**Kick-off: replacement starter drive pinion**

Our spares customers need a replacement drive pinion for the 12 V pre-engaged starters on 2.3 litre petrol vans. It slides on the starter's shaft, meshes with the flywheel, cranks the engine and freewheels once it fires. Plan for 50,000 a year at a works cost below €9.

**Fixed by the starter and engine**
- Shaft: 11 mm journal in front. Behind it is a ten-start right-hand spline, 14.6 mm outside, 90 mm lead. It turns clockwise seen from the pinion end. A stop on the shaft catches the pinion's front face.
- Ring gear: module 2.117, 12° pressure angle. The pinion has nine teeth and a tip diameter of 25.3 to 26 mm.
- Fork: two pads, 5 mm thick along the shaft and 35 mm apart, centred 46.5 mm behind the pinion's front face at rest. It pushes and pulls with up to 100 N and throws the drive 12 mm.
- Space: 47 mm diameter, 52 mm length at rest.

**Targets**
- Crank at 15 N m for 10,000 starts; hold 50 N m without slipping or damage.
- Overrun for a few seconds at each start without dragging the armature up to speed.
- If tooth meets tooth, the fork must still finish the last 9 mm of its stroke. The pinion must then enter the next gap by itself, pushed by at least 30 N.
- Play on the journal no more than 0.1 mm.
- Mass below 280 g, because the solenoid has to throw it.
- −30 to 110 °C, dust and splash, no servicing.

We have turning, milling, gear cutting, grinding, presses, cold forging, powder metal, wire forming, welding, heat treatment and plating in house. Outside we can call on moulders, die casters, rubber suppliers and bearing stockists.

**Design reasoning**

**Fifty newton metres inside 47 mm**

The 50 N m peak sizes the clutch, and the 47 mm space limits it. I want rollers wedged between a round race and ramps: few kinds of piece, and the rollers can be bought. The ramps could sit on the pinion's hub or in a cup around it. On the hub, the rollers and their springs would be flung round at pinion speed when the engine fires. In the cup they stay at motor speed, so the ramps go there and the pinion carries a plain race.

The wedge angle is squeezed from both sides. A roller grips only if the tangent of half the wedge stays below the friction coefficient, about 0.08 for greased steel. Half a wedge of 5° needs 0.087 and slips. At 2.5° it grips, but the forces grow too large. Even 3.5°, which needs 0.061, loads the rollers' ends too heavily. I take 4°, which needs 0.070.

With eight 5 x 10 mm rollers on a 27 mm race, each presses with 50 / (8 × 0.0135 × 0.070) = 6.6 kN. Over the 9.2 mm between its rounded ends, the peak contact pressure is about 3,500 MPa. Hardened steel dents from about 4,000. The cup's mouth opens slightly under load, and the rollers' rear ends may see a tenth more, 3,850 MPa. With half a wedge of 3.5° they would see about 4,125 MPa, enough to dent. Six such rollers on a 23 mm race would see about 4,450 MPa. Rollers 15 mm long would ease the pressure, but the drive would grow to 55 mm and gain about 50 g, breaking both limits. So I keep eight short rollers on a large race.

The pockets reach out to 37.3 mm diameter. A 45 mm cup leaves 3.7 mm of wall at its thinnest, and 0.5 mm of sheet around it makes 46 mm. The average hoop stress is 8 × 6.6 kN / 2π over 3.7 × 10.2 mm, about 220 MPa. Bending adds to that at the spring seats, so their corners get a 1.6 mm radius. I estimate 580 MPa there.

Each ramp is an arc that keeps the wedge nearly constant. A roller can climb 5.5° along it to take up load, tolerance and wear. It can fall back 3.5°, about 1 mm, to a step that saves its spring from going solid. Fully back, it clears the race by 0.13 mm. The ribs between the pockets clear it by 0.1 mm, so the cup cannot sag onto released rollers. Each roller has its own spring, about 2.8 N by estimate, to push it through cold grease.

**Nine teeth over an 11 mm journal**

Nine teeth at 12° undercut unless the profile is shifted by at least 0.81 module; I use 0.9. At full height the tips would then stand at 27.1 mm, where the flanks have already crossed. Cut back to 25.8 mm, they keep a 0.7 mm land and fit the tip limit.

The root is at 17.5 mm, so everything between root and journal is precious. A needle bearing with a 2 mm wall would leave a 1.25 mm rim. Sintered bronze bushes with a wall just under 1 mm leave 2.25 mm. Two 10 mm bushes, with a 5.4 mm grease space between them, carry the pinion during overrun. They are bored 11.1 mm and should close to about 11.05 mm when pressed in.

Pinion and body are 16MnCr5, carburised: hard faces for the rollers and a tough core under the teeth. Powder steel would be cheaper for the pinion, but I won't put it over so thin a rim. The pinion is cold forged and turned, the teeth are broached, and the race and bore are ground after hardening. A blind broach needs somewhere to run out, so a 17.3 mm groove lies between teeth and race.

The body is sleeve and cup in one, forged with its pockets because milling eight from solid would eat the cost target. The ramps are finish milled. The spline is shaped in the lathe and ends in a 15.4 mm relief for the tool.

**Closing the clutch without a nut**

The same groove holds the pinion. Two half washers enter it from the sides and catch the race. Beneath them a whole washer covers the pockets, so that no spring can find the split. It passes over the teeth because the race is larger than the tips. Its 0.4 mm thickness also sets the pinion's end play at 0.2 mm.

A drawn, zinc-plated shell clamps the stack and is rolled into a shallow groove in the cup. Screws would need wall that I don't have. The shell can be light because cranking puts no thrust on it. The spline drives the pinion onto the shaft stop with 2π × 15 / 0.09 = 1.05 kN, and the reaction goes into the cup's floor, backed by the sleeve. The shell sees only the fork's pull.

The pinion stands 14.2 mm clear of the shell, so a 12 mm throw cannot bring the shell into the ring gear.

**When tooth meets tooth**

The fork must not push the cup directly, or a blocked tooth stops the solenoid. It pushes a collar that slides on the sleeve, and a spring passes the thrust on. Only 14.7 mm is free for that spring. A cylindrical one of 2 mm wire and 2.75 turns, with unground ends, goes solid at 7.5 mm and gives 7.2 mm of travel, short of the 9 mm asked. A conical one nests to about 4.2 mm and gives 10.5 mm.

Its rate is 79,000 × 2⁴ / (64 × 14.6³ × 1.5) = 4.2 N/mm. From 24 mm free length that gives 39 N at rest and 84 N solid, within the fork's 100 N.

A collar turned from bar wastes most of the bar and, with a solid hub, is heavier than one in sheet. A moulded one would have flanges about 1 mm thick, rubbed by a fork at 110 °C. Cost and mass point to two drawn pieces in DC01: a 1 mm dish whose tube slides on the sleeve, and a 0.8 mm rear flange. They are laser welded, then carbonitrided as one against the fork's rubbing. The pads get a 5.7 mm gap. The collar rests on a 1.4 mm wire ring, sunk by half its wire in the sleeve so that thrust cannot lift it out.

**Putting it together**

Springs and greased rollers go into the cup. The pinion, with its bushes pressed in, is turned in the free direction while its race is pushed in between the rollers. Whole washer, half washers and shell follow, and the shell is rolled. From the rear come the conical spring and the welded collar. The collar is pressed forward, the ring is spread over a cone into its groove, and the collar is let back onto it.

**Check against the memo**

- Diameter 47 mm: met, 46 mm. Length 52 mm: met, 50.3 mm with the pinion fully forward.
- Mass 280 g: met, 240 g.
- Spline: ten starts and 90 mm lead met, with grooves 14.8 mm across for the 14.6 mm shaft. Their width and the 12.4 mm bore have still to be checked against a shaft. Nine teeth, module 2.117, 12°, tip diameter: met, 25.8 mm. Backlash has to be worked out once the centre distance is known. Fork pads: met, with 0.7 mm of total play, the gap centred 46.55 mm behind the front face, and 33 mm of collar between pads 35 mm apart.
- 12 mm throw: met, with 14.1 mm of the pinion clear of the shell at the worst end of the play.
- Journal play 0.1 mm: 0.05 mm expected; to be tested after pressing.
- 50 N m: to be tested. The pressure has little margin, with 1.1 × 3,500 = 3,850 MPa at the rollers' rear ends against about 4,000. Nor has the grip, with 0.070 needed out of about 0.08, so slipping has to be tested in cold grease as well.
- 15 N m for 10,000 starts: to be tested. Contact pressure falls to about 1,900 MPa.
- Overrun, cold starts, heat, dust, splash and life without servicing: to be tested. Narrow gaps are meant to keep the grease in; there is no rubber seal.
- Last 9 mm of the stroke: 10.5 mm by calculation; to be tested, since it rests on how the turns nest. Push of 30 N: 39 N calculated; to be tested.
- Fork force of 100 N: to be tested, above all at the shell's band, which is only 0.2 mm deep.
- €9 at 50,000 a year: not costed; forging, broaching and grinding have to be priced first.

Some other weak spots stay open. The rim is only 0.54 of the tooth height and relies on bush and shaft behind it; I estimate 700 MPa at the tooth root at 50 N m. Before release, that stress has to be worked out with the rim's own bending; if it is too high, thinner bushes must make room for more rim. The collar's guide is 3.5 mm long, so it can tilt almost 3°; if it jams, it needs a longer guide. The solid spring is its only forward stop; if the turns ride over one another, the collar needs a fixed one.

design.py (build123d, millimetres) builds the pieces and their assembly, and ends with product, the parts list, where each made piece names the folder of its shop programs. Its other words: bodies: what moves as one, the first standing still; joins: how the copies of a body hold; joints: a tree, each at 0 in the pose drawn; flexible: thin and springy; stops: copies that meet at the end of a range; springs: their two ends; order: each copy with the way it comes from, and how far; show: about six seconds of the product at work; stands: false if it is held, hung or bolted down; mounted: what a wall, door or bench holds; set: formed after fitting; spins: how it spins; part_of: the larger machine; yearly: how many are made in a year; spec: the ratings, loads, sizes and flows of such a product.

FILE: design.py
from math import acos, cos, degrees, pi, radians, sin, sqrt, tan

from build123d import *


# Body: sleeve and cam cup; heights are from the rear end
SLEEVE_D, SLEEVE_L, CUP_D, CUP_H, CHAMFER = 23.6, 22.2, 45, 12.1, 0.6
SLEEVE_FILLET, POCKET_H, FLOOR_R, RELIEF_D, EDGE = 1, 10.2, 0.3, 15.4, 0.3
CUP_TOP = SLEEVE_L + CUP_H
FLOOR = CUP_TOP - POCKET_H

# Right-hand starter spline 10 x 14.8; a groove's bottom is measured along the axis
SPLINES, SPLINE_D, SPLINE_BORE, SPLINE_LEAD, SPLINE_BOTTOM, SPLINE_L = 10, 14.8, 12.4, 90, 3.3, 13
LEAD_IN = (RELIEF_D - SPLINE_BORE) / 2

# Clutch with DIN 5402 rollers 5 x 10; the lock angle is half the wedge
ROLLERS, ROLLER_D, ROLLER_L, ROLLER_R, RACE_D, WEDGE = 8, 5, 10, 0.4, 27, 8
RELEASE, TAKE_UP = 3.5, 5.5  # degrees along the ramp: back to the stop, and ahead for load, tolerance and wear
CUP_BORE = RACE_D + 0.2  # the ribs between the pockets centre the cup on the race
SEAT_TILT, SEAT_W, SEAT_R, LIP_BACK, RIB_R = 15, 4.2, 1.6, 3.6, 0.4

# Oval roller spring: it fills its pocket's height, and its foot lies in the seat's round corners; 2.8 N as fitted
COIL_W, COIL_H, COIL_WIRE, COIL_FITTED, COIL_FREE, COIL_HALF_TURNS = 3.5, 9.6, 0.5, 3.3, 6.3, 5  # the end turns lie flat
COIL_R, COIL_SIDE = (COIL_W - COIL_WIRE) / 2, COIL_H - COIL_W
COIL_RISES = [0, *[(COIL_FITTED - COIL_WIRE) / COIL_HALF_TURNS] * COIL_HALF_TURNS, 0]
COIL_SAG = SEAT_R - COIL_WIRE / 2 - sqrt((SEAT_R - COIL_WIRE / 2) ** 2 - (COIL_R + SEAT_R - SEAT_W / 2) ** 2)

POCKETS = [360 / ROLLERS * k for k in range(ROLLERS)]
# Each ramp is an arc about (0, ROLLER_Y): the pocket narrows anticlockwise, at the same wedge all along
ROLLER_X = (RACE_D + ROLLER_D) / 2 * cos(radians(WEDGE))
ROLLER_Y = -(RACE_D + ROLLER_D) / 2 * sin(radians(WEDGE))
ROLLER_Z = FLOOR + POCKET_H / 2
ROLLER_TRAVEL = 2 * ROLLER_X * sin(radians(RELEASE / 2))
SEAT = Pos(ROLLER_X, ROLLER_Y) * Rot(Z=-SEAT_TILT) * Pos(0, -ROLLER_D / 2 - COIL_FITTED)

# Whole washer, centred by the race, and half washers
WASHER_T, WASHER_D, WASHER_BORE = 0.4, 44.4, RACE_D + 0.4
HALF_T, HALF_D, HALF_BORE, HALF_GAP, HALF_CORNER = 0.8, 42, 18.6, 0.2, 0.6
HALF_Z = CUP_TOP + WASHER_T

# Shell, and the band where it is rolled into a groove of the cup
SHELL_T, SHELL_H, SHELL_R = 0.5, 11.3, 2
SHELL_BORE, SHELL_PLAY = 27, 0.2  # the bore clears the teeth; the play on the cup is rolled out
SHELL_Z = HALF_Z + HALF_T + SHELL_T - SHELL_H
BAND_Z, BAND_W, BAND_RAMP, BAND_DEPTH = 29.9, 1.4, 0.8, 0.2

# Pinion for a ring gear of module 2.117 at 12 degrees; heights are from the race's rear face
TEETH, MODULE, PRESSURE, SHIFT = 9, 2.117, 12, 0.9
TIP_D, ROOT_D, ROOT_R, PINION_L = 25.8, 17.5, 0.7, 26
TIP_CHAMFER_W, TIP_CHAMFER_H = 2, 1.4
BEVEL_H, BEVEL_IN, BEVEL_OUT = 1.9, (9.6, 2.2), (15, 0.2)
RACE_L, GROOVE_D, GROOVE_W, GROOVE_FILLET = 10.4, 17.3, 1.85, 0.5  # the teeth run out into the half washers' groove
TEETH_Z = RACE_L + GROOVE_W
END_PLAY = HALF_Z - FLOOR - RACE_L
PINION_Z = FLOOR + END_PLAY / 2

# Oil-filled bushes for the starter's 11 mm shaft journal; the press fit closes their bore to 11.05
BUSH_SEAT, BUSH_TIGHT, BUSH_BORE, BUSH_L, LAND = 13, 0.05, 11.1, 10, 0.2

# Shift collar: the dish's tube guides it on the sleeve, and is welded into the neck of the rear flange
DISH_D, DISH_T, DISH_Z, DISH_H, DISH_R, RIM_ANGLE = 40.6, 1, 6.5, 2.3, 0.8, 80
TUBE_BORE, TUBE_R = 23.8, 0.5
FLANGE_D, FLANGE_T, FOOT_R, SHOULDER_R = 39.4, 0.8, 1, 0.5
STEP_D, STEP_H, STEP_DRAFT, NECK_H, NECK_R = 33, 4.2, 10, 6.1, 1
NECK_D = TUBE_BORE + 2 * DISH_T + 2 * FLANGE_T

# Stop ring, sunk by half its wire; the end of the dish's tube bears on it
RING_WIRE, RING_GAP, RING_Z, RING_GROOVE = 1.4, 20, 1.8, 1.5
RING_R = SLEEVE_D / 2
GROOVE_R = RING_R + (RING_GROOVE - RING_WIRE) / 2
TUBE_Z = RING_Z + RING_WIRE / 2

# Conical meshing spring: radius and rise of each quarter turn, from the small end
SPRING_WIRE, SPRING_START = 2, 90
SPRING_FREE, SPRING_SOLID = 24, 4.2  # 40 N as fitted, and 85 N when the turns nest solid
SPRING_Z = DISH_Z + DISH_T
STROKE = SLEEVE_L - SPRING_Z - SPRING_SOLID
SPRING_BENDS = [(13.4, 0), (13.4, 0), (13.6, 0.9), (13.8, 2.7), (14.2, 3.2), (14.7, 3.4), (15.4, 2.1), (15.9, 0.4), (16.3, 0), (16.9, 0), (17.6, 0)]


def polar(r, angle, z=0):
    return Vector(r * cos(radians(angle)), r * sin(radians(angle)), z)


def corner(sketch, x, y):
    return sketch.vertices().sort_by_distance((x, y, 0))[0]


def band(r, z):
    """The rolled band in a wall of radius r, about the height z, from below."""
    low, high = z - BAND_W / 2, z + BAND_W / 2
    return [(r, low - BAND_RAMP), (r - BAND_DEPTH, low), (r - BAND_DEPTH, high), (r, high + BAND_RAMP)]


def cam_outline():
    """The cup's bore with its pockets: the roller's way along the ramp, its mouth, and the spring's seat."""
    mouth = RELIEF_D / 2
    with BuildLine():
        way = CenterArc((0, ROLLER_Y), ROLLER_X, -RELEASE, RELEASE + TAKE_UP)
    back, ahead = way @ 0, way @ 1
    with BuildSketch() as pocket:
        SlotArc(way, ROLLER_D)
        with Locations((mouth, back.Y)):
            Rectangle(ahead.X - mouth, ahead.Y - back.Y + ROLLER_D / 2, align=Align.MIN)
        with Locations((mouth, back.Y - LIP_BACK)):
            Rectangle(back.X - mouth, LIP_BACK, align=Align.MIN)
        with Locations(SEAT * Pos(0, -COIL_SAG)):
            RectangleRounded(SEAT_W, COIL_SAG + COIL_FITTED + ROLLER_D / 2, SEAT_R, align=(Align.CENTER, Align.MIN))
        fillet(pocket.vertices().sort_by_distance((SEAT * Pos(SEAT_W / 2, COIL_FITTED)).position)[0], RIB_R)
    with BuildSketch() as cam:
        Circle(CUP_BORE / 2)
        with PolarLocations(0, ROLLERS):
            add(pocket.sketch)
        fillet([v for v in cam.vertices() if Vector(v).length < (CUP_BORE + ROLLER_D / 2) / 2], RIB_R)
    return cam.sketch


def spline_groove():
    """One helical groove, with flanks at 45 degrees to the axis."""
    outer, inner, twist = SPLINE_D / 2, SPLINE_BORE / 2 - EDGE, 360 / SPLINE_LEAD
    bottom, mouth = SPLINE_BOTTOM / 2 * twist, (SPLINE_BOTTOM / 2 + outer - inner) * twist
    with BuildSketch() as gap:
        with BuildLine():
            arc = CenterArc((0, 0), outer, -bottom, 2 * bottom)
            Polyline(arc @ 0, polar(inner, -mouth), polar(inner, mouth), arc @ 1)
        make_face()
    length = SPLINE_L + LEAD_IN
    return Solid.extrude_linear_with_rotation(gap.face(), (0, 0, 0), (0, 0, length), length * twist)


def make_body():
    sleeve, cup, relief, bore = SLEEVE_D / 2, CUP_D / 2, RELIEF_D / 2, SPLINE_BORE / 2
    with BuildPart() as body:
        with BuildSketch(Plane.XZ) as section:
            Polygon((relief, 0), (sleeve - EDGE, 0), (sleeve, EDGE), (sleeve, SLEEVE_L), (cup - CHAMFER, SLEEVE_L),
                    (cup, SLEEVE_L + CHAMFER), *band(cup, BAND_Z), (cup, CUP_TOP - EDGE), (cup - EDGE, CUP_TOP),
                    (relief, CUP_TOP), (relief, SPLINE_L + LEAD_IN), (bore, SPLINE_L), (bore, LEAD_IN), align=None)
            fillet(corner(section, sleeve, SLEEVE_L), SLEEVE_FILLET)
            with Locations((GROOVE_R, RING_Z)):
                Circle(RING_GROOVE / 2, mode=Mode.SUBTRACT)
        revolve(axis=Axis.Z)
        with BuildSketch(Plane.XY.offset(FLOOR)):
            add(cam_outline())
        extrude(amount=POCKET_H, mode=Mode.SUBTRACT)
        floor = body.faces().filter_by(Plane.XY).sort_by(Axis.Z)[-2]
        fillet(floor.outer_wire().edges(), FLOOR_R)
        with PolarLocations(0, SPLINES):
            add(spline_groove(), mode=Mode.SUBTRACT)
    return body.part


def tooth_gaps():
    """All that lies between the involute teeth, out to just beyond their tips."""
    involute = lambda a: tan(a) - a
    alpha, beyond = radians(PRESSURE), TIP_D / 2 + 0.1
    base = MODULE * TEETH / 2 * cos(alpha)
    half = lambda r: degrees((pi / 2 + 2 * SHIFT * tan(alpha)) / TEETH + involute(alpha) - involute(acos(base / r)))
    flank = [(ROOT_D / 2 - 0.1, half(base)), *((r, half(r)) for r in (base + (beyond - base) * k / 8 for k in range(9)))]
    with BuildSketch() as tooth:
        with BuildLine():
            left, right = (Spline([polar(r, side * angle) for r, angle in flank]) for side in (1, -1))
            Line(left @ 1, right @ 1)
            Polyline(left @ 0, (0, 0), right @ 0)
        make_face()
    with BuildSketch() as gaps:
        Circle(beyond + 1)
        Circle(ROOT_D / 2, mode=Mode.SUBTRACT)
        with PolarLocations(0, TEETH):
            add(tooth.sketch, mode=Mode.SUBTRACT)
        fillet([v for v in gaps.vertices() if abs(Vector(v).length - ROOT_D / 2) < 0.01], ROOT_R)
    return gaps.sketch


def bevel():
    """The lead-in on a tooth's trailing flank: a 90 degree vee that ends in a cone at the hub."""
    run, tip = Vector(BEVEL_OUT) - Vector(BEVEL_IN), Vector(*BEVEL_IN, PINION_L - BEVEL_H)
    across, high = Plane(tip, x_dir=Vector(0, 0, 1).cross(run), z_dir=run), BEVEL_H + 0.1
    with BuildPart() as vee:
        with BuildSketch(across):
            Polygon((0, 0), (high, high), (-high, high), align=None)
        extrude(amount=run.length)
        with BuildSketch(across):
            Polygon((0, 0), (high, high), (0, high), align=None)
        revolve(axis=Axis(tip, (0, 0, 1)), revolution_arc=180)
    return vee.part


def make_pinion():
    race, groove, tip, bore = RACE_D / 2, GROOVE_D / 2, TIP_D / 2, BUSH_SEAT / 2
    with BuildPart() as pinion:
        with BuildSketch(Plane.XZ) as section:
            Polygon((bore, EDGE), (bore + EDGE, 0), (race - EDGE, 0), (race, EDGE), (race, RACE_L), (groove, RACE_L), (groove, TEETH_Z),
                    (tip, TEETH_Z), (tip, PINION_L - TIP_CHAMFER_H), (tip - TIP_CHAMFER_W, PINION_L), (bore + EDGE, PINION_L),
                    (bore, PINION_L - EDGE), align=None)
            fillet([corner(section, groove, z) for z in (RACE_L, TEETH_Z)], GROOVE_FILLET)
        revolve(axis=Axis.Z)
        with BuildSketch(Plane.XY.offset(RACE_L + GROOVE_W / 2)):
            add(tooth_gaps())
        extrude(amount=PINION_L, mode=Mode.SUBTRACT)
        with PolarLocations(0, TEETH):
            add(bevel(), mode=Mode.SUBTRACT)
    return pinion.part


def make_bush():
    wall = (BUSH_SEAT + BUSH_TIGHT - BUSH_BORE) / 2
    with BuildPart() as bush:
        with BuildSketch(Plane.XZ) as section:
            with Locations(((BUSH_BORE + wall) / 2, BUSH_L / 2)):
                Rectangle(wall - 2 * LAND, BUSH_L)
                chamfer(section.vertices(), LAND)
                Rectangle(wall, BUSH_L - 2 * LAND)  # each chamfer ends in a flat, which spares the punch
        revolve(axis=Axis.Z)
    return bush.part


def make_roller():
    with BuildPart() as roller:
        Cylinder(ROLLER_D / 2, ROLLER_L)
        fillet(roller.edges().filter_by(GeomType.CIRCLE), ROLLER_R)
    return roller.part


def make_roller_spring():
    """Straight sides, joined by half turns. Under its preload the head leans 2 degrees, and bears on both ends of the roller."""
    with BuildPart() as spring:
        with BuildLine():
            first = side = Line((COIL_R, -COIL_SIDE / 2, COIL_WIRE / 2), (COIL_R, COIL_SIDE / 2, COIL_WIRE / 2))
            for k, rise in enumerate(COIL_RISES):
                way, centre = side % 1, side @ 1 - polar(COIL_R, 180 * k)
                turn = Spline([centre + polar(COIL_R, 180 * (k + n / 6), rise * n / 6) for n in range(7)], tangents=(way, -way))
                side = Line(turn @ 1, turn @ 1 - way * COIL_SIDE)
        with BuildSketch(Plane(first @ 0, z_dir=first % 0)):
            Circle(COIL_WIRE / 2)
        sweep()
    return spring.part


def make_washer():
    with BuildPart() as washer:
        with BuildSketch():
            Circle(WASHER_D / 2)
            Circle(WASHER_BORE / 2, mode=Mode.SUBTRACT)
        extrude(amount=WASHER_T)
    return washer.part


def make_half_washer():
    with BuildPart() as washer:
        with BuildSketch() as outline:
            Circle(HALF_D / 2)
            Circle(HALF_BORE / 2, mode=Mode.SUBTRACT)
            split(bisect_by=Plane.YZ.offset(HALF_GAP / 2))
            fillet(outline.vertices().group_by(Axis.X)[0], HALF_CORNER)
        extrude(amount=HALF_T)
    return washer.part


def make_shell(rolled=True):
    inner = (CUP_D if rolled else CUP_D + SHELL_PLAY) / 2
    outer, lid = inner + SHELL_T, SHELL_H - SHELL_T
    wall = lambda r: band(r, BAND_Z - SHELL_Z) if rolled else []
    with BuildPart() as shell:
        with BuildSketch(Plane.XZ) as section:
            Polygon((inner, 0), (outer, 0), *wall(outer), (outer, SHELL_H), (SHELL_BORE / 2, SHELL_H), (SHELL_BORE / 2, lid),
                    (inner, lid), *wall(inner)[::-1], align=None)
            fillet(corner(section, outer, SHELL_H), SHELL_R)
            fillet(corner(section, inner, lid), SHELL_R - SHELL_T)
        revolve(axis=Axis.Z)
    return shell.part


def pressing(points, radii, thickness):
    """A round pressing, from the corners of its middle line and the inside radius at each."""
    with BuildPart() as part:
        with BuildSketch(Plane.XZ):
            with BuildLine():
                FilletPolyline(*points, radius=[r + thickness / 2 for r in radii])
            trace(line_width=thickness)
        revolve(axis=Axis.Z)
    return part.part


def dish_line():
    t, rim, tube = DISH_T, radians(RIM_ANGLE), (TUBE_BORE + DISH_T) / 2
    foot = Vector(DISH_D / 2 - t / 2 / sin(rim) - (DISH_H - t / 2) / tan(rim), t / 2)
    return [foot + polar(DISH_H, RIM_ANGLE), foot, Vector(tube, t / 2), Vector(tube, TUBE_Z - DISH_Z)], [DISH_R, TUBE_R]


def make_collar_dish():
    with BuildPart() as dish:
        add(pressing(*dish_line(), DISH_T))
        split(bisect_by=Plane.XY.offset(DISH_H), keep=Keep.BOTTOM)
    return dish.part


def flange_line():
    t, foot, neck = FLANGE_T, (STEP_D - FLANGE_T) / 2, (NECK_D - FLANGE_T) / 2
    shoulder = foot - (STEP_H - t) * tan(radians(STEP_DRAFT))
    points = [(FLANGE_D / 2, t / 2), (foot, t / 2), (shoulder, STEP_H - t / 2), (neck, STEP_H - t / 2), (neck, NECK_H)]
    return points, [FOOT_R, SHOULDER_R, NECK_R]


def make_collar_flange():
    return pressing(*flange_line(), FLANGE_T)


def make_stop_ring():
    with BuildPart() as stop_ring:
        with BuildSketch(Plane.XZ):
            with Locations((RING_R, 0)):
                Circle(RING_WIRE / 2)
        revolve(axis=Axis.Z, revolution_arc=360 - RING_GAP)
    return stop_ring.part


def make_meshing_spring():
    points = [polar(SPRING_BENDS[0][0], SPRING_START, SPRING_WIRE / 2)]
    for k, (radius, rise) in enumerate(SPRING_BENDS):
        angle = SPRING_START + 90 * k
        centre = points[-1] - polar(radius, angle)
        points += [centre + polar(radius, angle + 90 * f, rise * f) for f in (0.25, 0.5, 0.75, 1)]
    with BuildPart() as spring:
        with BuildLine():
            wire = Spline(points)
        with BuildSketch(Plane(wire @ 0, z_dir=wire % 0)):
            Circle(SPRING_WIRE / 2)
        sweep()
    return spring.part


if __name__ == "__main__":
    bush, roller, roller_spring, half_washer = make_bush(), make_roller(), make_roller_spring(), make_half_washer()
    assembly = Compound(children=[
        Location((0, 0, 0)) * make_body(),  # Body-1
        Location((0, 0, PINION_Z)) * make_pinion(),  # Pinion-1
        *[Location((0, 0, PINION_Z + z)) * bush for z in (EDGE, PINION_L - EDGE - BUSH_L)],  # Bush
        *[Rot(Z=a) * Location((ROLLER_X, ROLLER_Y, ROLLER_Z)) * roller for a in POCKETS],  # Roller
        *[Rot(Z=a) * SEAT * Location((0, 0, ROLLER_Z), (-90, 0, 0)) * roller_spring for a in POCKETS],  # Roller spring
        Location((0, 0, CUP_TOP)) * make_washer(),  # Washer-1
        *[Location((0, 0, HALF_Z), (0, 0, a)) * half_washer for a in (0, 180)],  # Half washer
        Location((0, 0, SHELL_Z)) * make_shell(),  # Shell-1
        Location((0, 0, SPRING_Z)) * make_meshing_spring(),  # Meshing spring-1
        Location((0, 0, DISH_Z)) * make_collar_dish(),  # Collar dish-1
        Location((0, 0, 0)) * make_collar_flange(),  # Collar flange-1
        Location((0, 0, RING_Z)) * make_stop_ring(),  # Stop ring-1
    ])

CARBURISED, DARK_GREY = "#857d7f steel", "#7a706e steel"
rollers = [f"Roller-{k + 1}" for k in range(ROLLERS)]
coils = [f"Roller spring-{k + 1}" for k in range(ROLLERS)]
releases = [f"release {k + 1}" for k in range(ROLLERS)]
in_pocket = lambda angle, x, y, z: list(Vector(x, y, z).rotate(Axis.Z, angle))
on_coil = lambda angle, length: in_pocket(angle, *(SEAT * Pos(0, length, ROLLER_Z)).position)
product = {
    "name": "Starter drive",
    "yearly": 50000,
    "part_of": "starter motor",
    "pieces": {
        "Body": {"folder": "body", "material": "case-hardening steel 16MnCr5", "finish": CARBURISED},
        "Pinion": {"folder": "pinion", "material": "case-hardening steel 16MnCr5", "finish": CARBURISED},
        "Bush": {"folder": "bush", "material": "sintered bronze", "finish": "bronze"},
        "Roller": {"bought": "cylindrical roller DIN 5402 5 x 10, hardened and ground", "material": "bearing steel 100Cr6", "finish": "steel"},
        "Roller spring": {"folder": "roller_spring", "material": "spring steel", "finish": "steel"},
        "Washer": {"folder": "washer", "material": "spring steel", "finish": "steel"},
        "Half washer": {"folder": "half_washer", "material": "spring steel", "finish": "steel"},
        "Shell": {"folder": "shell", "material": "steel DC01", "finish": "zinc steel", "set": True},
        "Meshing spring": {"folder": "meshing_spring", "material": "spring steel", "finish": "blackened steel"},
        "Collar dish": {"folder": "collar_dish", "material": "steel DC01", "finish": DARK_GREY},
        "Collar flange": {"folder": "collar_flange", "material": "steel DC01", "finish": DARK_GREY},
        "Stop ring": {"folder": "stop_ring", "material": "spring steel", "finish": "blackened steel", "flexible": True},
    },
    "bodies": {"body": ["Body-1"], "pinion": ["Pinion-1", "Bush-1", "Bush-2"], "collar": ["Collar dish-1", "Collar flange-1"],
               **{name: [name] for name in rollers}},
    "joins": [["Bush-1", "Pinion-1", "press"], ["Bush-2", "Pinion-1", "press"], ["Shell-1", "Body-1", "crimp"],
              ["Collar dish-1", "Collar flange-1", "weld"],  # by laser, from the rear; the collar is then carbonitrided as one
              ["Stop ring-1", "Body-1", "snap"]],
    "joints": [
        # The pinion turns on the body clockwise only, seen from its teeth; the other way the rollers lock it
        {"name": "overrun", "type": "hinge", "on": "body", "moves": "pinion", "at": [0, 0, PINION_Z], "axis": [0, 0, -1]},
        # The collar can also turn on the sleeve; its forward stop is the spring, solid against the cup
        {"name": "shift", "type": "slide", "on": "body", "moves": "collar", "at": [0, 0, DISH_Z], "axis": [0, 0, 1], "range": [0, STROKE]},
        # A roller turns as it goes, follows its ramp's arc, and under load rolls on past 0 into the wedge
        *[{"name": release, "type": "slide", "on": "body", "moves": name, "at": in_pocket(a, ROLLER_X, ROLLER_Y, ROLLER_Z),
           "axis": in_pocket(a, *polar(1, -90 - RELEASE / 2)), "range": [0, ROLLER_TRAVEL]} for release, name, a in zip(releases, rollers, POCKETS)]],
    "stops": [{"joint": "shift", "at": 0, "between": ["Collar dish-1", "Stop ring-1"]},
              *[{"joint": release, "at": at, "between": [name, other]} for release, name in zip(releases, rollers)
                for at, other in ((0, "Pinion-1"), (ROLLER_TRAVEL, "Body-1"))]],
    # The meshing spring's ends are the middles of its flat end turns, which bear on the cup's back and in the dish
    "springs": [{"copy": "Meshing spring-1", "from": ["body", [0, 0, SLEEVE_L]], "to": ["collar", [0, 0, SPRING_Z]]},
                *[{"copy": coil, "from": ["body", on_coil(a, 0)],
                   "to": [name, on_coil(a, COIL_FITTED)]} for coil, name, a in zip(coils, rollers, POCKETS)]],
    "order": [
        {"put": ["Body-1"]},
        {"put": coils, "from": [0, 0, 1], "travel": 12},
        {"put": rollers, "from": [0, 0, 1], "travel": 12},
        {"group": "pinion", "steps": [{"put": ["Pinion-1"]}, {"put": ["Bush-1"], "from": [0, 0, -1], "travel": 12},
                                      {"put": ["Bush-2"], "from": [0, 0, 1], "travel": 12}]},
        {"put": ["@pinion"], "from": [0, 0, 1], "travel": 12},
        {"put": ["Washer-1"], "from": [0, 0, 1], "travel": 20},
        {"put": ["Half washer-1"], "from": [1, 0, 0], "travel": 25},
        {"put": ["Half washer-2"], "from": [-1, 0, 0], "travel": 25},
        {"put": ["Shell-1"], "from": [0, 0, 1], "travel": 30},
        {"put": ["Meshing spring-1"], "from": [0, 0, -1], "travel": 25},
        {"group": "collar", "steps": [{"put": ["Collar flange-1"]}, {"put": ["Collar dish-1"], "from": [0, 0, 1], "travel": 6}]},
        {"put": ["@collar"], "from": [0, 0, -1], "travel": 12},
        {"put": ["Stop ring-1"], "from": [0, 0, -1], "travel": 6},  # with the collar pressed forward, then let back on to it
    ],
    "stands": False, "mounted": ["Body-1"],
    "spins": {"axis": [0, 0, -1], "at": [0, 0, 0]},

    "spec": {"size": [CUP_D + 2 * SHELL_T, CUP_D + 2 * SHELL_T, PINION_Z + PINION_L], "grams": 240,
             "loads": [{"joint": "shift", "newtons": 100},  # the fork's thrust
                       {"joint": "overrun", "newton_metres": 50}]},  # the locked clutch: from ramps through rollers to the race

    "show": [{"move": {"shift": 8}, "seconds": 1},  # tooth on tooth: the fork compresses the meshing spring
             {"move": {"shift": 0}, "seconds": 0.5},  # the pinion finds its gap
             {"move": {"spin": 360}, "seconds": 2, "steady": True},  # cranking: the clutch is locked
             {"move": {"spin": 380, "overrun": 40, **dict.fromkeys(releases, ROLLER_TRAVEL)}, "seconds": 0.2},  # the engine fires
             {"move": {"spin": 540, "overrun": 680}, "seconds": 2, "steady": True},  # the pinion outruns the cup
             {"move": {"overrun": 720, **dict.fromkeys(releases, 0)}, "seconds": 0.4}],
}
